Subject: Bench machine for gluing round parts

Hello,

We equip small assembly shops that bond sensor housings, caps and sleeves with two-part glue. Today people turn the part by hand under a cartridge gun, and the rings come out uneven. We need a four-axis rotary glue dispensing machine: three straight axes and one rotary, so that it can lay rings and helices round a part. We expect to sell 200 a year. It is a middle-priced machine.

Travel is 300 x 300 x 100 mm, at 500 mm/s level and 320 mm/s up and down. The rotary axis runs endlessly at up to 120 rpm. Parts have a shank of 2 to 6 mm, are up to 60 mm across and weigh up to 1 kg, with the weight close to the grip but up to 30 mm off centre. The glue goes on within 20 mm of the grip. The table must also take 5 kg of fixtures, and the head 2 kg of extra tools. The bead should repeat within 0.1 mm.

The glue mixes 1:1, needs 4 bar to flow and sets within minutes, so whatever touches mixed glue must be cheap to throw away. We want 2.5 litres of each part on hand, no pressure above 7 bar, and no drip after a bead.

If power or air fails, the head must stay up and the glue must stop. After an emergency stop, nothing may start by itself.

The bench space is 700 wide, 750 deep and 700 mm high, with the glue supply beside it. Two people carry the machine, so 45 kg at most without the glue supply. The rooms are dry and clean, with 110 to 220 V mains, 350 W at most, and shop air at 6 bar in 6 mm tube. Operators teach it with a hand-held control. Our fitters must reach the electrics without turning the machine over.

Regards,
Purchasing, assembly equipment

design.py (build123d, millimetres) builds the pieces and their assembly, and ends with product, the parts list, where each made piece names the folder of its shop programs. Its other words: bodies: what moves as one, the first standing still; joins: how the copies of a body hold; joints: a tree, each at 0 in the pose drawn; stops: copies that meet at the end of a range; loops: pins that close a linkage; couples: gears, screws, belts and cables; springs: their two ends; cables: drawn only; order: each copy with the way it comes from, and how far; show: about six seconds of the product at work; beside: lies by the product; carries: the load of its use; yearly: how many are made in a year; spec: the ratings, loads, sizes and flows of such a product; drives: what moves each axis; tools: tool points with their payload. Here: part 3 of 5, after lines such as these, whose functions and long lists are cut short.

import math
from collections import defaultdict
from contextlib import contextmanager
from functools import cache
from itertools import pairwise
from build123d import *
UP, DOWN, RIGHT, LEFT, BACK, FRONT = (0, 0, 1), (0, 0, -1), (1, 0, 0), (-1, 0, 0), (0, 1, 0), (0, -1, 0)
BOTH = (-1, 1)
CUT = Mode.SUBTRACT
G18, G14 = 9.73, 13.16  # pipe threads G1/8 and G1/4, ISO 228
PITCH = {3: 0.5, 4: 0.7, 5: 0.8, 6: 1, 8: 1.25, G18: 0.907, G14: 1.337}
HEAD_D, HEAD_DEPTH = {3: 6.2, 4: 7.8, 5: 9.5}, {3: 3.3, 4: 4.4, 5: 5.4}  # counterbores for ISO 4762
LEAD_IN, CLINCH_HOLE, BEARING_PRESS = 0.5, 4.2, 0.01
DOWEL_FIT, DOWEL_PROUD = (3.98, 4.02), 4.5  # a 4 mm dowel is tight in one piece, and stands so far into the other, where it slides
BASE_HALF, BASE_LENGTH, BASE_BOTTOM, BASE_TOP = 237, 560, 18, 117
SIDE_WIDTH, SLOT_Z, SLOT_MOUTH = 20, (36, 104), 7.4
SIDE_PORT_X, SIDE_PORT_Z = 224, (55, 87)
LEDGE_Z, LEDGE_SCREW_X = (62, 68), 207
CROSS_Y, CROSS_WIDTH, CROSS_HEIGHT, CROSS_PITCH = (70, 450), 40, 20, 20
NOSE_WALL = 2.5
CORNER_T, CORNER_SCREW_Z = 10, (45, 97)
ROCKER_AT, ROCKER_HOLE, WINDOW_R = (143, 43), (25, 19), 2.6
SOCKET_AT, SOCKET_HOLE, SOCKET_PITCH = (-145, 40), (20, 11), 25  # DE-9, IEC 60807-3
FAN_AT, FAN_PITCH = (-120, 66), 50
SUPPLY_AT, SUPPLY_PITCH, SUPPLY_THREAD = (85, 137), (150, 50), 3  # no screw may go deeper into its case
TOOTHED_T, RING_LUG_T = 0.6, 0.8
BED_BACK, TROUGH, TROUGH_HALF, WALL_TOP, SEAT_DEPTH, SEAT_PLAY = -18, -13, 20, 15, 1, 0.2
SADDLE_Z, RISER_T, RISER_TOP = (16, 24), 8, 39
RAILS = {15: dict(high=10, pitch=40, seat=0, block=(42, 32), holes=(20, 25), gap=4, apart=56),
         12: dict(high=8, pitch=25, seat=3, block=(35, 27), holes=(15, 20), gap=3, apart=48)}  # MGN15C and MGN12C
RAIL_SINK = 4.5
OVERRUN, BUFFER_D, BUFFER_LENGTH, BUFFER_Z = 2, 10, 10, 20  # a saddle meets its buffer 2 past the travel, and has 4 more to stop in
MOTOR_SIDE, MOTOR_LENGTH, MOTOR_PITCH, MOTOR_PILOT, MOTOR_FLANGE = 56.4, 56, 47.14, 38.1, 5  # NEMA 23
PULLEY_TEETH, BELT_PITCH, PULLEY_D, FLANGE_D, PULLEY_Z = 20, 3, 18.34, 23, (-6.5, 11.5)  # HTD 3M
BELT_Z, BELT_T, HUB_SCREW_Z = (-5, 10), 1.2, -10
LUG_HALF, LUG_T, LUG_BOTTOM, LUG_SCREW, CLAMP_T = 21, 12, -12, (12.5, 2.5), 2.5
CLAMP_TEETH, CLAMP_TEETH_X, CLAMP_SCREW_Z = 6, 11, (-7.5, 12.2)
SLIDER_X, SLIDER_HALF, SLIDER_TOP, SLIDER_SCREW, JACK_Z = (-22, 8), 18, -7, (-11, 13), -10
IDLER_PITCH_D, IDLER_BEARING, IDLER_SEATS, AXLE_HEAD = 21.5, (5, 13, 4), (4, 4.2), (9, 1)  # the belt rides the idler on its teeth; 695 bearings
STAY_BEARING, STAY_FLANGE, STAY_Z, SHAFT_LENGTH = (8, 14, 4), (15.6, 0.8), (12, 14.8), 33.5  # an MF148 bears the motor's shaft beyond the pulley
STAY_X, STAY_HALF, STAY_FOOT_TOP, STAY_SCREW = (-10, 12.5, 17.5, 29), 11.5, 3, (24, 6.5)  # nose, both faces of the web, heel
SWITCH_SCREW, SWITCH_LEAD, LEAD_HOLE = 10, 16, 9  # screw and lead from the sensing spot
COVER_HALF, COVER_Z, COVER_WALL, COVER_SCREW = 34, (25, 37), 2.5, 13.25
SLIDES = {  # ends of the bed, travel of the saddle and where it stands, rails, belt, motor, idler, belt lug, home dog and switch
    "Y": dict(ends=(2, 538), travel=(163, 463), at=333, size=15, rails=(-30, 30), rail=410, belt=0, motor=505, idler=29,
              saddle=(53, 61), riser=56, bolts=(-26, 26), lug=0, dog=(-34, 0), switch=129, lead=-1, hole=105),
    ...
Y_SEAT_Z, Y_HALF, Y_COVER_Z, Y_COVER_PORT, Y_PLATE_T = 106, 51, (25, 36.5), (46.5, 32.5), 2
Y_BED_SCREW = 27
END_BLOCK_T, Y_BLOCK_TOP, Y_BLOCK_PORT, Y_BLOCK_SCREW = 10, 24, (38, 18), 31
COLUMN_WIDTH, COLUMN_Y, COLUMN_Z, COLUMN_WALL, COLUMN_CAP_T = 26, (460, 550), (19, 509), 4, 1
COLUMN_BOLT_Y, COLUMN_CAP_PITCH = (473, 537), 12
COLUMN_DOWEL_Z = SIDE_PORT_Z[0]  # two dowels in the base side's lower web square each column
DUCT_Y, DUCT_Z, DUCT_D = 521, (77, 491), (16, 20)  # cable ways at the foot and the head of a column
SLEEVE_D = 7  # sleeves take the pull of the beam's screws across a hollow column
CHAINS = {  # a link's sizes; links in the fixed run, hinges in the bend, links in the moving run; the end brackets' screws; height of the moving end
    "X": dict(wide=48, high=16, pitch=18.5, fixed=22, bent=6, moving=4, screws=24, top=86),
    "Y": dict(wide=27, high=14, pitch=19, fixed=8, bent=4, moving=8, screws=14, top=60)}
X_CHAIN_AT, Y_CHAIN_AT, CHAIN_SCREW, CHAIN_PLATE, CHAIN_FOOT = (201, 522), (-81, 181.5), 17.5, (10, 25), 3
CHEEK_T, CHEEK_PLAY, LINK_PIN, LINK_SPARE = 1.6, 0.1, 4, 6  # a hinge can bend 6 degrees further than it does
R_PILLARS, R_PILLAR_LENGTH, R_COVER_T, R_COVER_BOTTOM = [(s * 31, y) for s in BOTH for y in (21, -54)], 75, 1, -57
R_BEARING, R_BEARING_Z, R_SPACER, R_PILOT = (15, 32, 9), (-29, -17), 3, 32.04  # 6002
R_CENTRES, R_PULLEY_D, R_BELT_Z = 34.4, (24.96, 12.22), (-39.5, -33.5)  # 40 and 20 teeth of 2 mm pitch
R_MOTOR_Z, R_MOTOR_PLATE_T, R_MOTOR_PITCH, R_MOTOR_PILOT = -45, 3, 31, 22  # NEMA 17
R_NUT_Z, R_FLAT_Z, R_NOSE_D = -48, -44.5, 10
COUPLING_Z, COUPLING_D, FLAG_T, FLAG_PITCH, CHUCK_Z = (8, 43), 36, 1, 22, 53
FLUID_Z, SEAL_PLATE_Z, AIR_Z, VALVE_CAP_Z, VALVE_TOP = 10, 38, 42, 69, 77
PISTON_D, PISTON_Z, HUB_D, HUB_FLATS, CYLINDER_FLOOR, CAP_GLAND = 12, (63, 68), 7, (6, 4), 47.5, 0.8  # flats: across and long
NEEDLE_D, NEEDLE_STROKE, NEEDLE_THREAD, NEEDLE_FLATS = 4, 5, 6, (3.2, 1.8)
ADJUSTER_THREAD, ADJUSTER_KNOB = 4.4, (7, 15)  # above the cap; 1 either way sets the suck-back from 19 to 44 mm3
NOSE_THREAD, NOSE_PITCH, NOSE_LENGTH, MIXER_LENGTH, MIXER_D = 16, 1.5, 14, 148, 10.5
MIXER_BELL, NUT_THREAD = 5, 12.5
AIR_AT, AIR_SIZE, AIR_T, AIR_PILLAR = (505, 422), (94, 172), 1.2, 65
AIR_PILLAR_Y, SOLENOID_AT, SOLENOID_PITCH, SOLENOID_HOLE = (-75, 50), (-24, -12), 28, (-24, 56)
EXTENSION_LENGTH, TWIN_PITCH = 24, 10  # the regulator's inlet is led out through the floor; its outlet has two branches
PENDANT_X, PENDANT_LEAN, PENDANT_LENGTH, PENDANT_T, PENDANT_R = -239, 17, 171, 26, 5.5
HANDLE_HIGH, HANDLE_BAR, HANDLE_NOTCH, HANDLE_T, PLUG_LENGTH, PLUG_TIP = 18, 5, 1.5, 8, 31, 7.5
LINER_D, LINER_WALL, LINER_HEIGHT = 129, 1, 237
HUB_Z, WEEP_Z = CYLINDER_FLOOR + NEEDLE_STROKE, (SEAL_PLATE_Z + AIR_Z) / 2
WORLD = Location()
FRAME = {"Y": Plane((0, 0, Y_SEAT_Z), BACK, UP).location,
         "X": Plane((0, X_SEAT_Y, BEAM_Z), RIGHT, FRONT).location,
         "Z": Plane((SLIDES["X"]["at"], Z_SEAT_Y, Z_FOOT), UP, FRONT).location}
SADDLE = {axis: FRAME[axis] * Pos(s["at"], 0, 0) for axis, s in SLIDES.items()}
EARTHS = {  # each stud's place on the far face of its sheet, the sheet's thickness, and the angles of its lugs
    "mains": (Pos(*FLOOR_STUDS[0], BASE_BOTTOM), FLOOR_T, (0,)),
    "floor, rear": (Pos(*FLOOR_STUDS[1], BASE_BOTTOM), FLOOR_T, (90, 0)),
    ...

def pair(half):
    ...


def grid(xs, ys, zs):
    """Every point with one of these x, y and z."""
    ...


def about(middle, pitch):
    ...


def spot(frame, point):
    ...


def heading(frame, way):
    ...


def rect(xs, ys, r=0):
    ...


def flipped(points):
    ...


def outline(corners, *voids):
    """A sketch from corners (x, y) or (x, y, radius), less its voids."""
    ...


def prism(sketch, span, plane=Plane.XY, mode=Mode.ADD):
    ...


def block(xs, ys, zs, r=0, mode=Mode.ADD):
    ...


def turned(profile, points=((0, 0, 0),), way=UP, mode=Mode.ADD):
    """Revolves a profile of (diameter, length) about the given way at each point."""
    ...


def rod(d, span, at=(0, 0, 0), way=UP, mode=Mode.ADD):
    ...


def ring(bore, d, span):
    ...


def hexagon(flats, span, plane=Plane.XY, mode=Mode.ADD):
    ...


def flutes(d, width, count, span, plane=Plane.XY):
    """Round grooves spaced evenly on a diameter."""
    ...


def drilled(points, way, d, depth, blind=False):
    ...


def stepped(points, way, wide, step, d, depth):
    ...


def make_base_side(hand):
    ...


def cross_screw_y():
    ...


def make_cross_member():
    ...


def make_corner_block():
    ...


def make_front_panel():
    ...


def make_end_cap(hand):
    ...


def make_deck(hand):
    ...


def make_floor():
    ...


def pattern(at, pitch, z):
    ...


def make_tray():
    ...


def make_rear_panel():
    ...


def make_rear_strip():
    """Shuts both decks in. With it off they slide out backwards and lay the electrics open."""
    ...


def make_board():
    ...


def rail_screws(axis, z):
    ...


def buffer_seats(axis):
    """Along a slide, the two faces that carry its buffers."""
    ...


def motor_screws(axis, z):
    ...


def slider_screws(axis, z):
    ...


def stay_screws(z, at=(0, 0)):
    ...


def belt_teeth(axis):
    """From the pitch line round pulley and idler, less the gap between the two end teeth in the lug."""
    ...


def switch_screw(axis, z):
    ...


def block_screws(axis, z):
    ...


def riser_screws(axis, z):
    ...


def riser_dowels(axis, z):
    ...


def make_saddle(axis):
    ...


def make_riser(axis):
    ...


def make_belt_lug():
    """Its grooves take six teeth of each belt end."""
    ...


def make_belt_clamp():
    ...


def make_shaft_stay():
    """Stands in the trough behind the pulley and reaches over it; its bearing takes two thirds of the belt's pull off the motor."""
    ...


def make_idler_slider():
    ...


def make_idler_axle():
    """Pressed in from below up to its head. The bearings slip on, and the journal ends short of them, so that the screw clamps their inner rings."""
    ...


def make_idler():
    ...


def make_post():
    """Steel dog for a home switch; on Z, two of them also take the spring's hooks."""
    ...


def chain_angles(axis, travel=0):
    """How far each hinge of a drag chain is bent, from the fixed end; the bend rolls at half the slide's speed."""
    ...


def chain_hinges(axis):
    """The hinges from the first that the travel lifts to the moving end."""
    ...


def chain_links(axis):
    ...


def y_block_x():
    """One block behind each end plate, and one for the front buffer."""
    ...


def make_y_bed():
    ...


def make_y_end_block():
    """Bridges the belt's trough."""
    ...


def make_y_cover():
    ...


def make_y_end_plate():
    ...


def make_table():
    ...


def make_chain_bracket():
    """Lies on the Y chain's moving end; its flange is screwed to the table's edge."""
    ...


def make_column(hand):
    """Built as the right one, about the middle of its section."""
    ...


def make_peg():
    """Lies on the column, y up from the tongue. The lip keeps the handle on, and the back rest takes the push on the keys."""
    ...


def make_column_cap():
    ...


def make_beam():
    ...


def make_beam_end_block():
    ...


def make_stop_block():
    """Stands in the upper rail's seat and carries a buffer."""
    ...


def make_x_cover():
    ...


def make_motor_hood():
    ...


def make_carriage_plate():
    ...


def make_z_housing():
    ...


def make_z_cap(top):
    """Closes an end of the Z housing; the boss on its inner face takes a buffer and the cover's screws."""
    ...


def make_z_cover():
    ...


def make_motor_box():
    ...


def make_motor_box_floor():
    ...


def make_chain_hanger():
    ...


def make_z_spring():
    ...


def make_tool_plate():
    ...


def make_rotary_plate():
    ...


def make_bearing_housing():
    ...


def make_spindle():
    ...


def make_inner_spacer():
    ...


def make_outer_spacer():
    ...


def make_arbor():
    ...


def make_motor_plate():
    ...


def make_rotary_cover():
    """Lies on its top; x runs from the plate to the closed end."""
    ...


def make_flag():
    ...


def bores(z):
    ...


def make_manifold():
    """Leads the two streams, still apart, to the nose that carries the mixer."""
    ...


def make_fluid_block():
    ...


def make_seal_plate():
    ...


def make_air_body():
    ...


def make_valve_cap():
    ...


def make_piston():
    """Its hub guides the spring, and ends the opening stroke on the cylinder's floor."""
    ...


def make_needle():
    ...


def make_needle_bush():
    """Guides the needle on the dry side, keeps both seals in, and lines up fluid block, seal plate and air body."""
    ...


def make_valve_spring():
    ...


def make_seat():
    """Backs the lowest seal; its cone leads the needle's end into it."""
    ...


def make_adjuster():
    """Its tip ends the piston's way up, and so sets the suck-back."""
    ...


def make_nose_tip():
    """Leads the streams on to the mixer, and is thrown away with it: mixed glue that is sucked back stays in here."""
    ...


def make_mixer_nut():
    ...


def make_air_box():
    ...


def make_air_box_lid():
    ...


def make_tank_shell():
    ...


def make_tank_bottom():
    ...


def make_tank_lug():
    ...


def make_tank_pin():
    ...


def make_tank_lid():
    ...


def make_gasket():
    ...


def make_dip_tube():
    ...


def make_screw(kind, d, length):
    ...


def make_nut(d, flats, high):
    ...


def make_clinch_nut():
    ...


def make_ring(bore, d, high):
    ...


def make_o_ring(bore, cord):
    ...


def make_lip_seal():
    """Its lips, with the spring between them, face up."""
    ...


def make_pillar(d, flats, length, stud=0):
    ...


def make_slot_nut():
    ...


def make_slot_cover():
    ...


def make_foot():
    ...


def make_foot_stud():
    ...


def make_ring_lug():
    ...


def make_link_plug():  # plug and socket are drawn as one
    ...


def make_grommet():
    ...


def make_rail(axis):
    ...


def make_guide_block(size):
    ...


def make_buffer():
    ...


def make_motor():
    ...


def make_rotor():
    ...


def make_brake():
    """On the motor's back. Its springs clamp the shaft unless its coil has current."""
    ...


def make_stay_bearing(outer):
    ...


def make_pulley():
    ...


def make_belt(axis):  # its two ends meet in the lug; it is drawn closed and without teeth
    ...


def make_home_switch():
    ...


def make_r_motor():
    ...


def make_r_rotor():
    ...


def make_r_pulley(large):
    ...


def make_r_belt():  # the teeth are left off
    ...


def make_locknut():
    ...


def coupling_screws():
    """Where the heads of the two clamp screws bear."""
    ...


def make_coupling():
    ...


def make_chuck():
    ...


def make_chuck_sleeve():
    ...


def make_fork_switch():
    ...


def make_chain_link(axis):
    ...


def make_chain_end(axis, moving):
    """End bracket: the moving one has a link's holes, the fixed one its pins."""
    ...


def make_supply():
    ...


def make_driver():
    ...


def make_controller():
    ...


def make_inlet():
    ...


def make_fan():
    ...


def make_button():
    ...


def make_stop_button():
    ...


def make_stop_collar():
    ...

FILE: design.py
def make_rocker_frame():
    wide, high = ROCKER_HOLE
    with BuildPart() as p:
        block(pair(14), pair(11), (0, 2), 1)
        block(about(0, wide - 0.1), about(0, high - 0.1), (-20, 0), WINDOW_R)
        for side in BOTH:  # spring catches
            prism(outline([(side * (wide / 2 - 1), -NOSE_WALL), (side * (wide / 2 + 0.5), -NOSE_WALL), (side * (wide / 2 - 1), -10)]), pair(3), Plane.XZ)
        block(pair(9), pair(7.5), (-2, 2), mode=CUT)
    return p.part


def make_rocker():
    with BuildPart() as p:
        prism(outline([(-8.9, -2), (8.9, -2), (8.9, 6), (0, 3.4), (-8.9, 2.6)]), pair(7.4), Plane.XZ)
    return p.part


def make_socket():
    with BuildPart() as p:
        block(pair(15.4), pair(6.25), (0, 1), 1)
        block(pair(9.6), pair(5.2), (-9, 0), WINDOW_R)
        prism(outline([(-7.4, -4, 2), (7.4, -4, 2), (8.6, 4, 2), (-8.6, 4, 2)]), (1, 6))
        drilled(grid(about(0, SOCKET_PITCH), 0, 0), UP, 3.1, 1)
    return p.part


def make_jack_post():
    with BuildPart() as p:
        hexagon(4.75, (0, 4))
        rod(3, (-7, 0))
        drilled([(0, 0, 4)], DOWN, 2.8, 3)
    return p.part


def make_plug():
    half = [(15.5, 0), (15.5, 10, 1), (9, 12, 1), (8, 21, 3)]
    with BuildPart() as p:
        prism(outline(half + flipped(half)), pair(6.5), Plane.XZ)
        turned([(0, 21), (10, 21), (PLUG_TIP, PLUG_LENGTH), (0, PLUG_LENGTH)])
        turned([(0, 9), (4, 9), (4, 18), (5.5, 19), (5.5, 28), (0, 28)], grid(about(0, SOCKET_PITCH), 0, 0))  # thumb screws
        prism(outline([(-7.4, -4, 2), (7.4, -4, 2), (8.6, 4, 2), (-8.6, 4, 2)]), (0, 5), mode=CUT)
        drilled(grid(about(0, SOCKET_PITCH), 0, 0), UP, 5.6, 4)
    return p.part


def make_pendant_case():
    front = -PENDANT_T / 2
    half = [(16, 0, 40), (34, 4, 8), (32, 82, 40), (48, 104, 24), (47, PENDANT_LENGTH - 3, 9), (24, PENDANT_LENGTH, 60)]
    core = [(x - 0.6, z + math.copysign(0.6, 130 - z), r) for x, z, r in half]
    with BuildPart() as p:
        prism(outline(half + flipped(half)), pair(PENDANT_T / 2), Plane.XZ)
        fillet(p.edges().group_by(Axis.Y)[0] + p.edges().group_by(Axis.Y)[-1], PENDANT_R)
        block(pair(50), pair(0.4), (0, PENDANT_LENGTH), mode=CUT)  # seam of the two shells
        prism(outline(core + flipped(core)), pair(0.4), Plane.XZ)
        prism(outline(rect(pair(33), (110.5, 163), 3)), (-front - 0.8, -front), Plane.XZ, CUT)  # bezel
        prism(outline(rect(pair(29), (114, 160), 1)), (-front - 2, -front), Plane.XZ, CUT)
        prism(outline(rect(pair(26.5), (19, 108), 3)), (-front - 1, -front), Plane.XZ, CUT)
        prism(outline([(-7.4, 4, 2), (7.4, 4, 2), (8.6, -4, 2), (-8.6, -4, 2)]), (-5, 0))  # DE-9 socket
    return p.part


def make_pendant_screen():
    with BuildPart() as p:
        prism(outline(rect(pair(29), (114, 160), 1)), (PENDANT_T / 2 - 2, PENDANT_T / 2 - 1.2), Plane.XZ)
    return p.part


def make_pendant_keys():
    with BuildPart() as p:
        with BuildSketch(Plane.XZ.offset(PENDANT_T / 2 - 1)):
            with Locations((0, 40.5)), GridLocations(13, 9.8, 4, 4):
                RectangleRounded(11.4, 8.4, 2)
            with Locations((0, 77)), GridLocations(13, 11.2, 4, 3):
                RectangleRounded(11.4, 9.8, 2)
            with Locations((-19.5, 101), (19.5, 101)):
                RectangleRounded(11.4, 9.8, 2)
            with Locations((0, 101)):
                RectangleRounded(17, 9.8, 2)
        extrude(amount=1.4)
        with BuildSketch(Plane.XZ.offset(PENDANT_T / 2 - 1)):  # webs of the key mat
            with Locations((0, 63)), GridLocations(13, 0, 4, 1):
                Rectangle(1, 76)
            with Locations((0, 101)):
                Rectangle(40, 1)
        extrude(amount=0.3)
    return p.part


def make_pendant_handle():
    top, bar = HANDLE_HIGH, HANDLE_BAR
    half = [(2, top - bar + HANDLE_NOTCH, 3), (6, top - bar, 3), (21, top - bar, 3), (23, -0.5), (29, -1), (26, top, 8)]
    with BuildPart() as p:
        prism(Pos(0, PENDANT_LENGTH) * outline(half + flipped(half)), pair(HANDLE_T / 2), Plane.XZ)
        add(shape("Pendant case"), mode=CUT)
    return p.part


# ---------------------------------------------------------------- bought: air and glue

def collet_sleeve(tube):
    """The barbed end of a push-in fitting's release ring."""
    return [(tube, -3), (tube + 3, -3), (tube + 3, -2), (tube + 1.6, -2), (tube + 1.6, 0)]


def make_release_ring(tube, d, high):
    with BuildPart() as p:
        turned([*collet_sleeve(tube), (d, 0), (d, high), (tube, high)])
    return p.part


def make_air_elbow():
    """Screws in along -z; the tube enters along y."""
    with BuildPart() as p:
        rod(5, (-3, 0))
        hexagon(7, (0, 3.5))
        rod(7.5, (3.5, 13))
        turned([(0, -3), (7, -3), (8, 4), (10, 5), (10, 16), (0, 16)], [(0, 0, 10)], BACK)
        rod(2, (-3, 10), mode=CUT)
        turned([(0, -17), (4, -17), *collet_sleeve(4), (0, 0)], [(0, 16, 10)], BACK, CUT)
    return p.part


def make_compression_elbow():
    with BuildPart() as p:
        rod(G18, (-4, 6))
        block(pair(6), (-6, 6), (4.5, 17.5), 2)
        turned([(0, 6), (11.5, 6), (11.5, 15), (9, 16.5), (5.5, 16.5), (5, 20), (0, 20)], [(0, 0, 11)], BACK)
        flutes(12, 1.6, 10, (7, 16.5), Plane((0, 0, 11), z_dir=BACK))
        rod(4.5, (-4, 12), mode=CUT)
        rod(3.6, (0, 20), (0, 0, 11), BACK, CUT)
    return p.part


def make_mixer():
    tip, d = -MIXER_LENGTH, MIXER_D
    with BuildPart() as p:
        turned([(10.4, 0), (14, 0), (14, -MIXER_BELL), (d, -MIXER_BELL), (d, tip + 16), (3.6, tip), (1.6, tip), (8, tip + 16), (8, -2.5)])
        for k in range(12):  # crossed mixing elements
            with Locations(Pos(0, 0, -12 - 10 * k) * Rot(0, 0, 90 * k + 45)):
                Box(9, 0.8, 9, rotation=(20, 0, 0))
    return p.part


def make_regulator():
    """Knob along z, inlet toward -y, outlet toward +y, and a gauge port on either side along x."""
    with BuildPart() as p:
        block(pair(12), pair(17), (-13, 9), 4)
        turned([(0, -19), (20, -19), (25, -13), (27, 9), (31, 9), (31, 15), (26, 15), (26, 23), (21, 23), (21, 29), (24, 30), (22, 55), (19, 57), (13, 57), (13, 56), (0, 56)])
        rod(14, pair(15), way=RIGHT)
        flutes(32, 3, 12, (9, 15))
        flutes(24.6, 3, 10, (36, 57))
        for side in BOTH:
            drilled([(0, side * 17, 0)], (0, -side, 0), G14, 8)
            drilled([(side * 15, 0, 0)], (-side, 0, 0), G18, 7)
        rod(5, pair(10), way=BACK, mode=CUT)
        rod(2, pair(9), way=RIGHT, mode=CUT)
    return p.part


def make_port_plug():
    with BuildPart() as p:
        rod(G18, (-6, -0.5))
        hexagon(5, (-4, 0), mode=CUT)
    return p.part


def make_extension():
    with BuildPart() as p:
        rod(G14, (-7, 0))
        hexagon(17, (0, EXTENSION_LENGTH))
        stepped([(0, 0, EXTENSION_LENGTH)], DOWN, G14, 8, 7, EXTENSION_LENGTH + 7)
    return p.part


def make_twin_elbow():
    """Screws in along -z; both branches point along x."""
    with BuildPart() as p:
        rod(G14, (-6, 0))
        hexagon(14, (0, 2))
        block(pair(6), pair(10.5), (2, 13), 3)
        rod(6, (-6, 11), mode=CUT)
        for y in about(0, TWIN_PITCH):
            rod(9.6, (0, 14), (0, y, 7), RIGHT)
            rod(4, (0, 14), (0, y, 7), RIGHT, CUT)
        rod(5, pair(8), (0, 0, 7), BACK, CUT)
    return p.part


def make_regulator_nut():
    with BuildPart() as p:
        ring(26, 33, (0, 5))
        flutes(34, 2, 16, (0, 5))
    return p.part


def make_panel_gauge():
    with BuildPart() as p:
        turned([(0, -30), (9, -30), (9, -22), (36, -22), (36, 0), (41, 0), (41, 2.5), (38, 4.5), (35, 4.5), (33, 2), (35, 2), (35, 1), (0, 1)])
    return p.part


def make_dial():
    with BuildPart() as p:
        rod(35, (0, 1))
        with Locations((0, 0, 1)), PolarLocations(14, 11, -45, 270, endpoint=True):
            Box(3, 0.5, 0.6, mode=CUT)
        rod(4, (1, 2))
        prism(outline([(3, 4), (-9, -9), (4, 3)]), (1, 1.6))
    return p.part


def make_tank_gauge():
    with BuildPart() as p:
        turned([(0, -5), (G18, -5), (G18, 10), (34, 10), (37, 12), (37, 32), (35, 32), (33, 29), (35, 29), (35, 28), (0, 28)])
        hexagon(11, (3, 9))
    return p.part


def make_throttle():
    """The suck-back valve: its needle meters air to a jet, which draws a vacuum at the side port."""
    with BuildPart() as p:
        block(pair(10), pair(10), (-28, 0), 2)
        rod(7, (10, 18), (0, 0, -14), RIGHT)  # silencer
        rod(10, (0, 8))
        rod(4, (8, 16))
    return p.part


def make_throttle_knob():
    with BuildPart() as p:
        turned([(3.94, 9), (14, 9), (14, 22), (12, 23), (0, 23), (0, 16), (3.94, 16)])
        flutes(14.4, 1.4, 14, (9, 23))
    return p.part


def make_bulkhead():
    with BuildPart() as p:
        hexagon(14, (0, 4))
        turned([(0, -18), (10, -18), (10, -12), (12, -12), (12, 6), (8, 6), (8, 8), (12, 8), (12, 9.5), (0, 9.5)])
        rod(4, (-18, 10), mode=CUT)
    return p.part


def make_solenoid_valve():
    with BuildPart() as p:
        block(pair(13.5), pair(28), (0, 18), 1)
        block(pair(11), (28, 58), (0, 20), 2)
        turned([(0, 18), (10, 18), (10, 26), (0, 26)], [(0, 0, 0), *grid(pair(7), pair(22), 0)])
        drilled(grid(0, about(0, SOLENOID_PITCH), 0), UP, 3.2, 18)
    return p.part


def make_liner():
    with BuildPart() as p:
        rod(LINER_D, (0, LINER_HEIGHT))
        rod(LINER_D - 2 * LINER_WALL, (LINER_WALL, LINER_HEIGHT), mode=CUT)
    return p.part


def make_nipple():
    with BuildPart() as p:
        rod(G14, (-7, 21))
        hexagon(15, (3, 14))
        rod(7, (-7, 21), mode=CUT)
    return p.part


def make_cock():
    """Ball valve; its stem points along -y."""
    with BuildPart() as p:
        turned([(0, -6), (G14, -6), (G14, 2), (14.5, 3), (14.5, 15), (0, 15)])
        hexagon(15, (15, 23))
        rod(8, (0, 10), (0, 0, 9), FRONT)
        rod(5, (10, 13), (0, 0, 9), FRONT)
        hexagon(7, (13, 16), Plane((0, 0, 9), z_dir=FRONT))  # the lever's nut
        rod(4, (16, 18), (0, 0, 9), FRONT)
        stepped([(0, 0, 23)], DOWN, G14, 7, 6, 29)
    return p.part


def make_cock_lever():
    with BuildPart() as p:
        prism(outline([(-5, -4.5, 4), (12, -3), (35, -3.5, 3), (35, 3.5, 3), (12, 3), (-5, 4.5, 4)]), (0, 3))
        drilled([(0, 0, 0)], UP, 5, 3)
    return p.part


def make_push_fitting():
    with BuildPart() as p:
        turned([(0, -5), (G14, -5), (G14, 1), (12, 1), (12, 9), (0, 9)])
        hexagon(14, (1, 6))
        turned([(0, -14), (6, -14), *collet_sleeve(6), (0, 0)], [(0, 0, 9)], mode=CUT)
    return p.part


def make_relief_valve():
    with BuildPart() as p:
        rod(G14, (-7, 3))
        hexagon(15, (3, 10))
        rod(3, (10, 28))
        with Locations((0, 0, 29)):
            Torus(3, 0.7, rotation=(90, 0, 0))
        drilled([(0, 0, -7)], UP, 6, 12)
    return p.part


def make_relief_cap():
    with BuildPart() as p:
        turned([(3, 10), (15, 10), (15, 19), (12, 21), (12, 25), (3, 25)])
        flutes(16, 2, 8, (10, 21))
    return p.part


def make_swing_bolt():
    with BuildPart() as p:
        Sphere(9, rotation=(90, 0, 0))
        block(pair(10), pair(4.5), pair(10), mode=Mode.INTERSECT)
        turned([(0, 6), (8, 6), (8, 69), (6.5, 70), (0, 70)])
        rod(8, pair(5), way=BACK, mode=CUT)
    return p.part

def make_eye_nut():
    with BuildPart() as p:
        turned([(0, 0), (21, 0), (21, 3), (17, 9), (0, 9)])
        with Locations((0, 0, 21)):
            Torus(16.5, 3.2, rotation=(90, 0, 90))
        rod(8, (0, 12), mode=CUT)
    return p.part


def make_split_pin():
    """Its legs are bent round the tank's pin."""
    with BuildPart() as p:
        ring(7.9, 9.7, pair(0.8))
        block((-1.5, 6), pair(6), pair(1), mode=CUT)
        rod(1.8, (-4.5, 5), way=RIGHT)
        with Locations((6.8, 0, 0)):
            Torus(2, 0.7)
    return p.part


# ---------------------------------------------------------------- list of pieces

SILVER, SATIN, WHITE, BLUE, GREY = "#dcdde0 anodised aluminium", "#b9bbbd anodised aluminium", "#eceef0 paint", "#0f9fd6 anodised aluminium", "#586a6e paint"
BLACK, RED, ORANGE, STEEL = "black plastic", "#d81e22 plastic", "#f0641e plastic", "stainless steel"
PROFILE, PLATE, SHEET, MILD, FREE_STEEL, STAINLESS = "aluminium 6063-T6", "aluminium 6061-T6", "steel DC01", "mild steel S235", "free-cutting steel 11SMnPb30", "stainless steel 303"
STANDARD = {"Cap": "ISO4762", "Button": "ISO7380", "Countersunk": "ISO10642", "Set": "ISO4026"}
pieces, makers = {}, {}


def thread(d, points, way, length, male=False, pitch=None):
    return [{"male": male, "d": d, "pitch": pitch or PITCH[d], "from": list(p), "to": list(Vector(p) + Vector(way) * length)} for p in points]


def axial(d, span, male=False, pitch=None):
    return thread(d, [(0, 0, span[0])], UP, span[1] - span[0], male, pitch)


def made(name, material, finish, maker, *sizes, **more):
    pieces[name], makers[name] = {"folder": name.lower().replace(" ", "_"), "material": material, "finish": finish, **more}, (maker, sizes)


def bought(name, sold_as, maker, *sizes, **more):
    pieces[name], makers[name] = {"bought": sold_as, **more}, (maker, sizes)


@cache
def shape(name):
    maker, sizes = makers[name]
    return maker(*sizes)


HANDS = {-1: "Left", 1: "Right"}
for hand, word in HANDS.items():
    made(f"{word} base side", PROFILE, SILVER, make_base_side, hand)
    made(f"{word} end cap", PLATE, SATIN, make_end_cap, hand)
    made(f"{word} deck", "aluminium 5052-H32", "#c9ccce anodised aluminium", make_deck, hand)
    made(f"{word} column", PROFILE, SILVER, make_column, hand)
for axis in SLIDES:
    made(f"{axis} saddle", PLATE, SILVER, make_saddle, axis)
    made(f"{axis} riser", PLATE, SILVER, make_riser, axis)
made("Cross member", PLATE, "aluminium", make_cross_member)
made("Corner block", PLATE, "aluminium", make_corner_block)
made("Front panel", PROFILE, SILVER, make_front_panel)
made("Floor", "galvanised steel DX51D", "zinc steel", make_floor)
made("Tray", "galvanised steel DX51D", "zinc steel", make_tray)
made("Rear panel", "galvanised steel DX51D", "zinc steel", make_rear_panel)
made("Rear strip", "galvanised steel DX51D", "zinc steel", make_rear_strip)
made("Stop and valve board", "FR4", "green", make_board)
made("Belt lug", PLATE, "aluminium", make_belt_lug)
made("Belt clamp", MILD, "zinc steel", make_belt_clamp)
made("Idler slider", PLATE, "aluminium", make_idler_slider)
made("Shaft stay", PLATE, "aluminium", make_shaft_stay)
made("Idler axle", "stainless steel 420", STEEL, make_idler_axle)
made("Idler", PLATE, "aluminium", make_idler)
made("Post", FREE_STEEL, "zinc steel", make_post)
made("Y bed", PROFILE, SILVER, make_y_bed)
made("Y end block", PLATE, "aluminium", make_y_end_block)
made("Y cover", PROFILE, SILVER, make_y_cover)
made("Y end plate", "stainless steel 304", STEEL, make_y_end_plate)
made("Table", PLATE, SILVER, make_table)
made("Chain bracket", SHEET, WHITE, make_chain_bracket)
made("Column cap", "aluminium 5052-H32", SILVER, make_column_cap)
made("Pendant peg", "stainless steel 304", STEEL, make_peg)
made("Beam", PROFILE, SILVER, make_beam)
made("Beam end block", PLATE, SILVER, make_beam_end_block)
made("Stop block", PLATE, "aluminium", make_stop_block)
made("X cover", PROFILE, SILVER, make_x_cover)
made("Motor hood", PLATE, SILVER, make_motor_hood)
made("Carriage plate", PLATE, SILVER, make_carriage_plate)
made("Z housing", PROFILE, SILVER, make_z_housing)
made("Z top cap", PLATE, SILVER, make_z_cap, True)
made("Z bottom cap", PLATE, SILVER, make_z_cap, False)
made("Z cover", PROFILE, SILVER, make_z_cover)
made("Motor box", PROFILE, SILVER, make_motor_box)
made("Motor box floor", "aluminium 5052-H32", SILVER, make_motor_box_floor)
made("Chain hanger", "aluminium 5052-H32", SILVER, make_chain_hanger)
made("Z spring", "spring steel", "steel", make_z_spring)
made("Tool plate", PLATE, SILVER, make_tool_plate)
made("Rotary plate", PLATE, SILVER, make_rotary_plate)
made("Bearing housing", PLATE, "aluminium", make_bearing_housing)
made("Spindle", STAINLESS, STEEL, make_spindle, threads=axial(15, (R_NUT_Z - 7, R_NUT_Z + 1), True, 1))
made("Inner spacer", STAINLESS, STEEL, make_inner_spacer)
made("Outer spacer", STAINLESS, STEEL, make_outer_spacer)
made("Arbor", STAINLESS, STEEL, make_arbor)
made("Motor plate", MILD, "zinc steel", make_motor_plate)
made("Rotary cover", SHEET, WHITE, make_rotary_cover)
made("Flag", "stainless steel 304", STEEL, make_flag)
made("Manifold", PLATE, SATIN, make_manifold, threads=axial(NOSE_THREAD, (-NOSE_LENGTH, -4), True, NOSE_PITCH))
made("Fluid block", PLATE, SATIN, make_fluid_block)
made("Seal plate", PLATE, BLUE, make_seal_plate)
made("Air body", PLATE, BLUE, make_air_body)
made("Valve cap", PLATE, BLUE, make_valve_cap, threads=thread(4, bores(VALVE_CAP_Z), UP, VALVE_TOP - VALVE_CAP_Z))
made("Piston", "brass C360", "brass", make_piston, threads=axial(3, (HUB_Z, HUB_Z + NEEDLE_THREAD + 1)))
made("Needle", STAINLESS, STEEL, make_needle, threads=axial(3, (HUB_Z + 1.1, HUB_Z + NEEDLE_THREAD), True))
made("Needle bush", "acetal (POM)", "white plastic", make_needle_bush)
made("Valve spring", "stainless steel 304", STEEL, make_valve_spring)
made("Seat", "acetal (POM)", "white plastic", make_seat)
made("Adjuster", STAINLESS, STEEL, make_adjuster, threads=axial(4, (PISTON_Z[1], VALVE_TOP + ADJUSTER_THREAD), True))
made("Nose tip", "acetal (POM)", "white plastic", make_nose_tip)
made("Mixer nut", PLATE, "aluminium", make_mixer_nut, threads=axial(NOSE_THREAD, (-4 - NUT_THREAD, -4), pitch=NOSE_PITCH))
made("Air box", SHEET, WHITE, make_air_box)
made("Air box lid", SHEET, WHITE, make_air_box_lid)
made("Tank shell", MILD, GREY, make_tank_shell)
made("Tank bottom", MILD, GREY, make_tank_bottom)
made("Tank lug", MILD, GREY, make_tank_lug)
made("Tank lid", MILD, GREY, make_tank_lid)
made("Tank pin", "stainless steel 420", STEEL, make_tank_pin)
made("Gasket", "rubber EPDM", "black rubber", make_gasket)
made("Dip tube", "stainless steel 304", STEEL, make_dip_tube)

BRIGHT, BRASS = dict(material="steel", finish=STEEL), dict(material="brass", finish="brass")
bought("Nut M3", "ISO4032 M3", make_nut, 3, 5.5, 2.4)
bought("Nut M4", "ISO4032 M4", make_nut, 4, 7, 3.2)
bought("Nut M8", "ISO4032 M8", make_nut, 8, 13, 6.8)
bought("Washer M3", "ISO7089 M3", make_ring, 3.2, 7, 0.5)
bought("Washer M8", "large washer ISO 7093 M8", make_ring, 8.4, 24, 2, **BRIGHT)
bought("Dowel", "ISO2338 4x16", make_ring, 0, 4, 16)
for length in (12, 24, 28):
    bought(f"Dowel 4x{length}", f"ISO2338 4x{length}", make_ring, 0, 4, length)
bought("Dowel 2x8", "ISO2338 2x8", make_ring, 0, 2, 8)
bought("Standoff", "STANDOFF M3x10", make_ring, 3, CLINCH_HOLE, 10)
bought("Clinch nut", "CLINCH M3", make_clinch_nut)
bought("Earth stud", "STUD M4x12", make_ring, 0, 4, 12)
bought("Idler bearing inner", "BEARING 695", make_ring, IDLER_BEARING[0], 7.6, IDLER_BEARING[2])
bought("Idler bearing outer", "BEARING 695", make_ring, 7.7, *IDLER_BEARING[1:])
bought("Idler spacer", "spacer sleeve 5.2 x 7 x 10", make_ring, 5.2, 7, PULLEY_Z[1] - PULLEY_Z[0] - 2 * IDLER_BEARING[2], **BRIGHT)
for outer, word in enumerate(("inner", "outer")):
    bought(f"Stay bearing {word}", "flanged ball bearing MF148ZZ, 8 x 14 x 4", make_stay_bearing, outer, **BRIGHT)
bought("Spindle bearing inner", "BEARING 6002", make_ring, R_BEARING[0], 20.4, R_BEARING[2])
bought("Spindle bearing outer", "BEARING 6002", make_ring, 20.5, *R_BEARING[1:])
bought("Needle seal", "spring-energised PTFE lip seal 4 x 7 x 2", make_lip_seal, material="PTFE", finish="white plastic")
bought("Seat seal", "ORING 10.5x1", make_o_ring, 10.5, 1, material="rubber EPDM")
bought("Tip seal", "ORING 3x1", make_o_ring, 3, 1, material="rubber EPDM")
bought("Piston seal", "ORING 9x1.5", make_o_ring, 9, 1.5)
bought("Cap seal", "ORING 12.5x1", make_o_ring, 12.5, 1)
bought("Sealing nut", "sealing nut M4, with a moulded-in ring for thread and face", make_nut, 4, 7, 3.2, **BRIGHT, threads=axial(4, (0, 3.2)))
bought("Cover pillar", "hexagon spacer M3 x 75, female both ends", make_pillar, 3, 5.5, R_PILLAR_LENGTH, **BRASS, threads=axial(3, (0, 10)) + axial(3, (65, 75)))
bought("Motor pillar", "hexagon spacer M3 x 32, male and female", make_pillar, 3, 5.5, 32, 5, **BRASS, threads=axial(3, (-5, 0), True) + axial(3, (22, 32)))
bought("Box pillar", "hexagon spacer M4 x 65, male and female", make_pillar, 4, 7, AIR_PILLAR, 8, **BRASS, threads=axial(4, (-8, 0), True) + axial(4, (55, 65)))
bought("Cover spacer", "spacer sleeve 3.2 x 7 x 9.5", make_ring, 3.2, 7, COVER_Z[1] - COVER_Z[0] - COVER_WALL, material="aluminium", finish="aluminium")
bought("Column sleeve", "spacer sleeve 4.3 x 7 x 22", make_ring, 4.3, SLEEVE_D - 0.1, COLUMN_WIDTH - COLUMN_WALL, **BRIGHT)
bought("Toothed washer", "toothed lock washer DIN 6798 M4", make_ring, 4.3, 8, 0.6, **BRIGHT)
bought("Ring lug", "crimp ring terminal M4, 1.5 mm2", make_ring_lug, material="copper", finish="tin")
bought("Slot nut", "T-slot nut M6 with spring ball", make_slot_nut, **BRIGHT, threads=axial(6, (-6.6, -0.6)))
bought("Slot cover", "clip-in cover strip for T-slots", make_slot_cover, material="PVC", finish="#8d979c plastic")
bought("Foot pad", "machine foot 33 mm with M8 stud", make_foot, material="rubber", finish="black rubber")
bought("Foot stud", "machine foot 33 mm with M8 stud", make_foot_stud, **BRIGHT, threads=axial(8, (BASE_BOTTOM, 30), True))
bought("Grommet", "rubber grommet 14 x 18 x 2", make_grommet, material="rubber", finish="black rubber")
bought("In-line plug", "keyed snap-in plug and socket for leads, 4 poles, 60 V 4 A", make_link_plug, material="PA6", finish=BLACK)
for axis, s in SLIDES.items():
    bought(f"{axis} rail", f"linear guide MGN{s['size']}C", make_rail, axis, **BRIGHT)
    bought(f"{axis} belt", f"open timing belt HTD 3M x 15, steel cords, {belt_teeth(axis)} teeth", make_belt, axis, material="TPU", finish="black rubber")
for size, rail in RAILS.items():
    bought(f"Guide block {size}", f"linear guide MGN{size}C", make_guide_block, size, **BRIGHT, threads=thread(3, pattern((0, 0), rail["holes"], SADDLE_Z[0] - rail["seat"]), DOWN, 4.2))
bought("Buffer", "rubber buffer 10 x 10 with M4 x 6 stud", make_buffer, material="rubber", finish="black rubber", threads=axial(4, (-6, 0), True))
STEPPER, SMALL_STEPPER = "stepper motor NEMA 23, 57 x 56, 1.8 deg, 2.8 A, 1.2 N m, long shaft", "stepper motor NEMA 17, 42 x 38, 1.8 deg, 1.7 A, 0.42 N m"
bought("Motor", STEPPER, make_motor, material="steel", finish="black paint", grams=520)
bought("Rotor", STEPPER, make_rotor, **BRIGHT, grams=180)
BRAKE_STEPPER = STEPPER + ", with power-off brake 24 V 5 W, 0.5 N m"
bought("Z motor", BRAKE_STEPPER, make_motor, material="steel", finish="black paint", grams=520)
bought("Z rotor", BRAKE_STEPPER, make_rotor, **BRIGHT, grams=180)
bought("Z brake", BRAKE_STEPPER, make_brake, material="steel", finish="black paint", grams=250)
bought("R motor", SMALL_STEPPER, make_r_motor, material="steel", finish="black paint", grams=220, threads=thread(3, pattern((0, 0), (R_MOTOR_PITCH, R_MOTOR_PITCH), 0), DOWN, 4.5))
bought("R rotor", SMALL_STEPPER, make_r_rotor, **BRIGHT, grams=60)
LIGHT = dict(material="aluminium", finish="aluminium")
bought("Pulley", "timing pulley HTD 3M, 20 teeth, bore 8", make_pulley, **LIGHT, threads=thread(4, [(9, 0, HUB_SCREW_Z)], LEFT, 5.5))
bought("Spindle pulley", "timing pulley GT2, 40 teeth, bore 15", make_r_pulley, True, **LIGHT, threads=thread(3, [(0, 11.5, R_FLAT_Z)], FRONT, 4.2))
bought("Motor pulley", "timing pulley GT2, 20 teeth, bore 5", make_r_pulley, False, **LIGHT, threads=thread(3, [(0, -8, R_BELT_Z[1] + 4.5)], BACK, 6))
bought("R belt", "endless timing belt GT2 x 6, 130 long", make_r_belt, material="rubber", finish="black rubber")
bought("Locknut", "self-locking shaft nut KM2, M15 x 1", make_locknut, **BRIGHT, threads=axial(15, (-5, 0), pitch=1))
bought("Coupling", "clamping disc coupling 36 x 35, bores 10", make_coupling, **LIGHT,
       threads=thread(4, [(0.6, y, z) for _, y, z in coupling_screws()], RIGHT, 13) + thread(3, grid(about(0, FLAG_PITCH), 0, COUPLING_Z[0]), UP, 6))
bought("Chuck", "keyed drill chuck 0.6 to 6 mm, B10", make_chuck, material="steel", finish="#6e5347 steel")
bought("Chuck sleeve", "keyed drill chuck 0.6 to 6 mm, B10", make_chuck_sleeve, material="steel", finish="blackened steel")
bought("Home switch", "flat inductive proximity sensor 24 V NPN, 2.5 mm", make_home_switch, finish=BLACK)
bought("Fork switch", "slotted optical sensor 24 V NPN, with socket", make_fork_switch, finish=BLACK)
for axis, c in CHAINS.items():
    sold_as, nylon = f"drag chain {c['high']} x {c['wide']} with end brackets", dict(material="PA6", finish=BLACK)
    bought(f"{axis} chain link", sold_as, make_chain_link, axis, **nylon)
    bought(f"{axis} chain fixed end", sold_as, make_chain_end, axis, False, **nylon)
    bought(f"{axis} chain moving end", sold_as, make_chain_end, axis, True, **nylon)
bought("Power supply", "enclosed power supply 110-220 V to 24 V 14.6 A 350 W", make_supply, **LIGHT, grams=760, threads=thread(4, pattern((0, 0), SUPPLY_PITCH, 0), UP, SUPPLY_THREAD))
bought("Stepper driver", "microstepping driver DM542, 20-50 V 4.2 A", make_driver, finish="black paint", grams=280)
bought("Controller", "four-axis dispensing controller 24 V 5 W, 4 home and 8 other NPN inputs, 8 NPN outputs, RS232", make_controller, finish="dark grey paint", grams=420)
bought("Mains inlet", "IEC C14 inlet with 4 A fuse and filter, 250 V", make_inlet, finish=BLACK, grams=45)
bought("Fan", "fan 60 x 15, 24 V 2 W, with M4 inserts", make_fan, finish=BLACK, grams=35, threads=thread(4, pattern((0, 0), (FAN_PITCH, FAN_PITCH), 0), UP, 15))
bought("Push button", "metal push button 16 mm, two poles, 24 V 2 A", make_button, **BRIGHT, grams=14, threads=axial(16, (-14, 0), True, 1))
bought("Stop button", "latching emergency stop button 16 mm, two normally closed contacts, 24 V 3 A", make_stop_button, finish=RED, threads=axial(16, (-14, 0), True, 1))
bought("Stop collar", "yellow collar for a 16 mm emergency stop", make_stop_collar, finish="#f5d410 plastic")
bought("Panel nut M16", "panel nut M16 x 1", make_nut, 16, 19, 3, **BRIGHT, threads=axial(16, (0, 3), pitch=1))
bought("Panel nut M12", "panel nut M12 x 1", make_nut, 12, 14, 3, **BRIGHT, threads=axial(12, (0, 3), pitch=1))
bought("Panel nut M10", "panel nut M10 x 1", make_nut, 10, 13, 3, **BRIGHT, threads=axial(10, (0, 3), pitch=1))
bought("Mains switch", "two-pole snap-in rocker switch 250 V 10 A", make_rocker_frame, finish=BLACK)
bought("Rocker", "two-pole snap-in rocker switch 250 V 10 A", make_rocker, finish=RED)
bought("Pendant socket", "D-sub panel socket DE-9", make_socket, **BRIGHT, grams=7)
bought("Jack post", "D-sub jack post M3", make_jack_post, **BRIGHT, threads=axial(3, (-7, 0), True))
bought("Pendant plug", "moulded DE-9 plug of the pendant lead", make_plug, finish=ORANGE)
TEACH = "teach pendant 5 V, 320 x 240 display, 31 keys"
bought("Pendant case", TEACH, make_pendant_case, material="ABS", finish="#26272b plastic", grams=300)
bought("Pendant screen", TEACH, make_pendant_screen, finish="#0c0d10 plastic")
bought("Pendant keys", TEACH, make_pendant_keys, finish="#d8e8f0 plastic")
bought("Pendant handle", TEACH, make_pendant_handle, material="ABS", finish=ORANGE)
bought("Air elbow", "push-in swivel elbow M5 for 4 mm tube", make_air_elbow, finish=BLACK, threads=axial(5, (-3, 0), True))
bought("Elbow release ring", "push-in swivel elbow M5 for 4 mm tube", make_release_ring, 4, 10.5, 2.5, finish="#1450e0 plastic")
for name, tube in (("Compression elbow", 6), ("Gauge elbow", 4)):
    bought(name, f"swivel compression elbow G1/8 for {tube} mm tube", make_compression_elbow, material="PP", finish="#5a7fe0 plastic", threads=axial(G18, (-4, 2), True))
bought("Mixer", "static mixing nozzle 8 x 148, bell mouth", make_mixer, material="PP", finish="white plastic")
bought("Regulator", "air regulator G1/4, 0.05 to 0.7 MPa", make_regulator, finish="black paint", grams=130,
       threads=axial(26, (15, 23), True, 1.5) + thread(G14, [(0, -17, 0), (0, 9, 0)], BACK, 8) + thread(G18, [(15, 0, 0), (-8, 0, 0)], LEFT, 7))
bought("Port plug", "hexagon socket plug G1/8", make_port_plug, material="steel", finish="blackened steel", threads=axial(G18, (-6, -0.5), True))
bought("Inlet extension", f"hexagon extension G1/4 x {EXTENSION_LENGTH}", make_extension, material="brass", finish="nickel",
       threads=axial(G14, (-7, 0), True) + axial(G14, (EXTENSION_LENGTH - 8, EXTENSION_LENGTH)))
bought("Outlet elbow", "push-in swivel twin elbow G1/4 for 4 mm tube", make_twin_elbow, finish=BLACK, threads=axial(G14, (-6, 0), True))
bought("Regulator nut", "panel ring M26 x 1.5", make_regulator_nut, finish=RED, threads=axial(26, (0, 5), pitch=1.5))
bought("Panel gauge", "panel pressure gauge 40 mm, 1 MPa, for 4 mm tube", make_panel_gauge, material="steel", finish="chrome", grams=60, threads=axial(36, (-12, 0), True, 1))
bought("Panel dial", "panel pressure gauge 40 mm, 1 MPa, for 4 mm tube", make_dial, finish="white plastic")
bought("Gauge ring", "panel ring M36 x 1", make_ring, 36, 42, 4, finish=BLACK, threads=axial(36, (0, 4), pitch=1))
bought("Tank gauge", "pressure gauge 37 mm G1/8, 1 MPa", make_tank_gauge, material="steel", finish="black paint", grams=50, threads=axial(G18, (-5, 2), True))
bought("Tank dial", "pressure gauge 37 mm G1/8, 1 MPa", make_dial, finish="white plastic")
bought("Throttle", "panel suck-back valve for dispensers, needle throttle with vacuum ejector, for 4 mm tube", make_throttle, **BRASS, grams=70, threads=axial(10, (0, 8), True, 1))
bought("Throttle knob", "push-on knob 14 mm", make_throttle_knob, finish="#3a2c28 plastic")
bought("Bulkhead union 4", "push-in bulkhead union M12 x 1 for 4 mm tube", make_bulkhead, material="brass", finish="nickel", threads=axial(12, (-12, 0), True, 1))
bought("Solenoid valve", "five-port solenoid valve 24 V 2.5 W, spring return, with plug, for 4 mm tube", make_solenoid_valve, **LIGHT, grams=110)
bought("Tank liner", "lift-out liner for pressure pots, 3 l", make_liner, material="HDPE", finish="white plastic")
bought("Nipple", "hexagon nipple G1/4", make_nipple, **BRASS, threads=axial(G14, (-7, 3), True) + axial(G14, (14, 21), True))
bought("Cock", "mini ball valve G1/4", make_cock, **BRASS, threads=axial(G14, (-6, 2), True) + axial(G14, (16, 23)))
bought("Cock lever", "mini ball valve G1/4", make_cock_lever, finish=RED)
bought("Push fitting", "push-in fitting G1/4 for 6 mm tube", make_push_fitting, material="brass", finish="nickel", threads=axial(G14, (-5, 1), True))
bought("Fitting release ring", "push-in fitting G1/4 for 6 mm tube", make_release_ring, 6, 12, 2, finish="#dfe4f0 plastic")
bought("Relief valve", "safety relief valve G1/4, 0.7 MPa", make_relief_valve, **BRASS, threads=axial(G14, (-7, 3), True))
bought("Relief cap", "safety relief valve G1/4, 0.7 MPa", make_relief_cap, finish=RED)
bought("Swing bolt", "swing bolt DIN 444 M8 x 70", make_swing_bolt, **BRIGHT, threads=axial(8, (42, 70), True))
bought("Eye nut", "stainless eye nut M8, 40 across", make_eye_nut, **BRIGHT, threads=axial(8, (0, 9)))
bought("Split pin", "split pin ISO 1234 2 x 12", make_split_pin, **BRIGHT)

# ---------------------------------------------------------------- putting it together
# Screws on whatever moves get medium threadlocker; pipe threads get thread sealant.

places, bodies, order, joins, joints, loops, couples, drives = defaultdict(list), defaultdict(list, frame=[]), [], [], [], [], [], []
open_groups, carrier = [order], ["frame"]


def chain_bodies(axis, moving):
    turning = chain_hinges(axis)
    return ["frame" if k < turning[0] else moving if k >= turning[-1] else f"{axis} chain link {k}" for k in range(len(chain_links(axis)))]


def facing(point, way, x_dir=None):
    return Plane(origin=point, x_dir=x_dir, z_dir=way).location


def copy_of(piece, place, body=None):
    places[piece].append(place)
    name = f"{piece}-{len(places[piece])}"
    bodies[body or carrier[-1]].append(name)
    return name


def step(names, frame=WORLD, way=None, travel=40, **more):
    """One step of the order: the copies come from that way of the frame."""
    open_groups[-1].append({"put": list(names), **({"from": heading(frame, way), "travel": travel} if way else {}), **more})
    return names


def put(piece, frame, spots=(WORLD,), way=None, travel=40, body=None, **more):
    spots = [s if isinstance(s, Location) else Pos(*s) for s in spots]
    return step([copy_of(piece, frame * s, body) for s in spots], frame, way, travel, **more)


def put_unit(names, frame, way=None, travel=40):
    """The parts of one bought unit, which share their origin."""
    return step([copy_of(name, frame) for name in names], frame, way, travel)


def screws(kind, d, length, frame, points, way, body=None):
    """Screws whose heads bear at the points and face that way."""
    name = f"{kind} screw M{d}x{length}"
    bought(name, f"{STANDARD[kind]} M{d}x{length}", make_screw, kind, d, length, finish=STEEL)
    return put(name, frame, [facing(p, way) for p in points], way, length + 4, body)


def nuts(frame, points, way):
    put("Nut M3", frame, [facing(p, way, BACK) for p in points], way, 8)


def dowels(host, length, frame, points, way):
    """Pressed into the host; they stand out of it at the points."""
    pins = put(f"Dowel 4x{length}", frame, [facing(p, way) * Pos(0, 0, DOWEL_PROUD - length) for p in points], way, length + 4)
    joins.extend([pin, host, "press"] for pin in pins)


def clinch(sheet, names):
    joins.extend([name, sheet, "press"] for name in names)  # the sheet flows into the shank's groove


def bush(host, frame, point, way, hole, wall):
    """Lines a cable's hole."""
    name = f"Cable bush {hole}x{wall:g}"
    bought(name, f"slit rubber cable bush {hole - 2} x {hole} x {wall:g}", make_ring, hole - 2, hole + 0.3, wall, material="rubber", finish="black rubber")
    joins.append([*put(name, frame, [facing(point, way)], tuple(-v for v in way), wall + 5), host + "-1", "press"])


@contextmanager
def group(name, frame=WORLD, way=None, travel=60, **more):
    """What is put inside is built aside, and then comes in as one."""
    open_groups.append([])
    yield
    steps = open_groups.pop()
    open_groups[-1].append({"group": name, "steps": steps})
    step(["@" + name], frame, way, travel, **more)


@contextmanager
def riding(body):
    carrier.append(body)
    yield
    carrier.pop()


def hinge(name, moves, frame):
    joints.append({"name": name, "type": "hinge", "on": carrier[-1], "moves": moves, "at": spot(frame, (0, 0, 0)), "axis": heading(frame, UP)})


def fit_slide(axis, bed, moving):
    """Rails, motor, tensioner, switch, saddle and belt of one slide."""
    s, frame, saddle = SLIDES[axis], FRAME[axis], SADDLE[axis]
    rail, rotor, wheel = RAILS[s["size"]], f"{axis} rotor", f"{axis} idler wheel"
    joints.append({"name": axis, "type": "slide", "on": carrier[-1], "moves": moving, "at": spot(saddle, (0, sum(s["rails"]) / len(s["rails"]), 8)),
                   "axis": heading(frame, RIGHT), "range": [end - s["at"] for end in s["travel"]]})
    put(f"{axis} rail", frame, grid(sum(s["travel"]) / 2, s["rails"], rail["seat"]), UP)
    screws("Cap", 3, 12 if s["size"] == 15 else 10, frame, rail_screws(axis, rail["seat"] + rail["high"] - RAIL_SINK), UP)
    for x in about(0, rail["apart"]):
        put(f"Guide block {s['size']}", saddle, grid(x, s["rails"], rail["seat"]), RIGHT, s["ends"][1] - s["at"] + 60, moving)
    bush(bed, frame, (s["hole"], s["dog"][1], TROUGH), DOWN, LEAD_HOLE, TROUGH - BED_BACK)
    put("Home switch", frame, [Pos(s["switch"], s["dog"][1], TROUGH) * Rot(0, 0, 90 - 90 * s["lead"])], UP)
    screws("Button", 3, 8, frame, switch_screw(axis, TROUGH + 3.5), UP)

    shaft = frame * Pos(s["motor"], s["belt"], 0)
    with group(f"{axis} motor with pulley", frame, DOWN, 100):
        face = shaft * Pos(0, 0, BED_BACK)
        if axis == "Z":
            *motor, _ = step([copy_of("Z motor", face * Rot(0, 0, -90)), copy_of("Z rotor", face, rotor), copy_of("Z brake", face * Rot(0, 0, -90))])
        else:
            motor = step([copy_of("Motor", face), copy_of("Rotor", face, rotor)])
        pulley, = put("Pulley", shaft, way=UP, body=rotor)
        screws("Set", 4, 5, shaft, [(8.5, 0, HUB_SCREW_Z)], RIGHT, rotor)
    screws("Cap", 4, 10, frame, motor_screws(axis, BED_BACK - MOTOR_FLANGE), DOWN)
    with group(f"{axis} shaft stay with bearing", frame, UP):  # it slips over the shaft, which lines it up before its screws are tightened
        stay, = put("Shaft stay", shaft)
        seat = shaft * Pos(0, 0, STAY_Z[1])
        _, outer = step([copy_of("Stay bearing inner", seat, rotor), copy_of("Stay bearing outer", seat)], frame, UP)
        joins.append([outer, stay, "press"])  # N7, pressed in up to its flange
    screws("Cap", 4, 16, shaft, stay_screws(STAY_FOOT_TOP - HEAD_DEPTH[4]), UP)
    hinge(f"{axis} motor", rotor, shaft)

    axle = frame * Pos(s["idler"], s["belt"], 0)
    with group(f"{axis} tensioner", frame, UP):
        slider, = put("Idler slider", axle)
        pin, = put("Idler axle", axle, way=DOWN)
        joins.append([pin, slider, "press"])
        with group(f"{axis} idler with bearings", frame, UP):
            idler, = put("Idler", axle, body=wheel)
            for z, way in ((PULLEY_Z[0], DOWN), (PULLEY_Z[1] - IDLER_BEARING[2], UP)):
                _, outer = step([copy_of("Idler bearing inner", axle * Pos(0, 0, z)), copy_of("Idler bearing outer", axle * Pos(0, 0, z), wheel)], frame, way)
                joins.append([outer, idler, "press"])  # N7, pressed in by the outer ring
                if way == DOWN:
                    put("Idler spacer", axle, [(0, 0, z + IDLER_BEARING[2])], UP)
        put("Washer M3", axle, [(0, 0, PULLEY_Z[1])], UP)
        screws("Button", 3, 6, axle, [(0, 0, PULLEY_Z[1] + 0.5)], UP)
    screws("Button", 4, 10, frame, slider_screws(axis, SLIDER_TOP), UP)
    hinge(f"{axis} idler", wheel, axle)

    with riding(moving):
        top, line = SADDLE_Z[1], saddle * Pos(s["lug"], s["belt"], 0)
        with group(f"{axis} saddle with belt lug", frame, UP):
            put(f"{axis} saddle", saddle)
            lug, = put("Belt lug", line, way=DOWN)
            screws("Cap", 4, 12, line, grid(pair(LUG_SCREW[0]), LUG_SCREW[1], top - HEAD_DEPTH[4]), UP)
            back = PULLEY_D / 2 + BELT_T + CLAMP_T
            put("Belt clamp", line, [Pos(0, back, 0) * Rot(90, 0, 0)], DOWN)
            screws("Button", 3, 12, line, grid(0, back, CLAMP_SCREW_Z), BACK)
            put("Post", saddle, [facing((*s["dog"], SADDLE_Z[0]), DOWN)], DOWN)
            screws("Cap", 3, 10, saddle, [(*s["dog"], top - HEAD_DEPTH[3])], UP)
        # The belt is clamped to the lug on the bench, and laid over pulley and idler with the slider in and the stay off.
        # It is drawn to 80 N a strand, so that no strand goes slack under the drive's 70 N. It stands still with the bed
        put(f"{axis} belt", frame, [((s["motor"] + s["idler"]) / 2, s["belt"], 0)], body=carrier[-2], in_place="threaded")
        screws("Cap", 3, 8, saddle, block_screws(axis, top - HEAD_DEPTH[3]), UP)
    # The lug is no wheel: it is fast to the belt, and the ratio is in degrees a millimetre
    couples.append({"follows": f"{axis} motor", "drive": axis, "ratio": -360 / (PULLEY_TEETH * BELT_PITCH), "between": [pulley, lug], "belt": f"{axis} belt-1"})
    couples.append({"follows": f"{axis} idler", "drive": f"{axis} motor", "between": [idler, pulley], "belt": f"{axis} belt-1"})
    # 0.67 N m running and 1.2 holding, at a radius of 9.55. The Z brake holds 52 N against the 31 N of slide, valve and payload.
    drives.append({"joint": axis, "by": motor, "rated": 70, "peak": 125, **({"speed": 320, "brake": True} if axis == "Z" else {"speed": 500})})


def fit_buffer(axis, end, y=0):
    way = (RIGHT, LEFT)[end]
    put("Buffer", FRAME[axis], [facing((buffer_seats(axis)[end], y, BUFFER_Z), way)], way, 10)


def fit_on_risers(axis, plate, top, length):
    """A dowel through each riser squares the plate to the saddle."""
    for foot, word in zip(riser_dowels(axis, SADDLE_Z[1]), ("first", "second")):
        with group(f"{word} {axis} riser with dowel", SADDLE[axis], UP):
            dowels(*put(f"{axis} riser", SADDLE[axis], [foot]), 28 if axis == "Y" else 24, SADDLE[axis], [foot], DOWN)
    plate()
    screws("Cap", 4, length, SADDLE[axis], riser_screws(axis, top - HEAD_DEPTH[4]), UP)

def fit_chain(axis, moving):
    """Links that the travel never lifts lie with the frame; the others are limp."""
    links, turning = chain_links(axis), chain_hinges(axis)
    owners = chain_bodies(axis, moving)
    with group(f"{axis} drag chain", WORLD, BACK if axis == "X" else UP, 100):
        for k, (place, body) in enumerate(zip(links, owners)):
            kind = {0: "fixed end", len(links) - 1: "moving end"}.get(k, "link")
            put(f"{axis} chain {kind}", place, body=body, **({"in_place": "opened"} if k else {}))  # the links come snapped together
    for k, angle in enumerate(chain_angles(axis), 1):
        pin = {"at": spot(links[k], (0, 0, 0)), "axis": heading(links[k], UP)}
        if k in turning[:-1]:
            joints.append({"name": f"{axis} chain hinge {k}", "type": "hinge", "on": owners[k - 1], "moves": owners[k], **pin, "limp": True,
                           "range": [-angle, 180 / CHAINS[axis]["bent"] + LINK_SPARE - angle]})
        elif k == turning[-1]:
            loops.append({"between": [owners[k - 1], moving], **pin})


def fit_chain_nuts(axis):
    """Under the moving end's bracket."""
    c = CHAINS[axis]
    nuts(WORLD, [spot(chain_links(axis)[-1], p) for p in grid(CHAIN_SCREW, CHAIN_FOOT - c["high"] / 2, about(0, c["screws"]))], DOWN)


def fit_base_frame():
    put("Left base side", Pos(-BASE_HALF, 0, 0))
    put("Cross member", WORLD, grid(0, CROSS_Y, LEDGE_Z[1]), UP, 60)
    put("Right base side", Pos(BASE_HALF, 0, 0), way=RIGHT)
    screws("Cap", 6, 16, WORLD, grid(pair(LEDGE_SCREW_X), cross_screw_y(), LEDGE_Z[0]), DOWN)
    for hand, word in HANDS.items():
        bush(f"{word} base side", WORLD, (hand * BASE_HALF, DUCT_Y, DUCT_Z[0]), (-hand, 0, 0), DUCT_D[0], SIDE_WIDTH)
        dowels(f"{word} base side-1", 12, WORLD, grid(hand * BASE_HALF, COLUMN_BOLT_Y, COLUMN_DOWEL_Z), (hand, 0, 0))
    put("Corner block", WORLD, grid(pair(SIDE_PORT_X), 0, 0), FRONT)
    screws("Cap", 4, 20, WORLD, grid(pair(SIDE_PORT_X), -CORNER_T, SIDE_PORT_Z), FRONT)
    for y in COLUMN_BOLT_Y:
        put("Slot nut", WORLD, [facing((hand * BASE_HALF, y, z), (hand, 0, 0), BACK) for hand in BOTH for z in SLOT_Z], BACK, 110)


def fit_y_axis():
    frame, ends = FRAME["Y"], SLIDES["Y"]["ends"]
    put("Y bed", frame, way=UP)
    screws("Cap", 5, 30, WORLD, grid(pair(Y_BED_SCREW), cross_screw_y(), LEDGE_Z[1]), DOWN)
    fit_slide("Y", "Y bed", "table")
    put("Y end block", frame, grid(y_block_x(), 0, 0), UP)
    screws("Cap", 4, 30, frame, grid(y_block_x(), pair(Y_BLOCK_SCREW), Y_BLOCK_TOP), UP)
    for end in range(2):
        fit_buffer("Y", end)
    for x, way in zip(ends, (LEFT, RIGHT)):
        put("Y end plate", frame, [facing((x, 0, 0), way, (0, way[0], 0))], way)
        screws("Button", 4, 10, frame, grid(x + way[0] * Y_PLATE_T, pair(Y_BLOCK_PORT[0]), Y_BLOCK_PORT[1]), way)
    screws("Cap", 3, 16, frame, [(ends[0] - Y_PLATE_T, 0, JACK_Z)], LEFT)
    put("Y cover", frame, way=UP)
    for x, way in zip(ends, (LEFT, RIGHT)):
        screws("Button", 3, 8, frame, grid(x + way[0] * Y_PLATE_T, pair(Y_COVER_PORT[0]), Y_COVER_PORT[1]), way)


def earth_lugs(stud):
    place, t, angles = EARTHS[stud]
    return [place * Pos(0, 0, t + TOOTHED_T + k * RING_LUG_T) * Rot(0, 0, angle) for k, angle in enumerate(angles)]
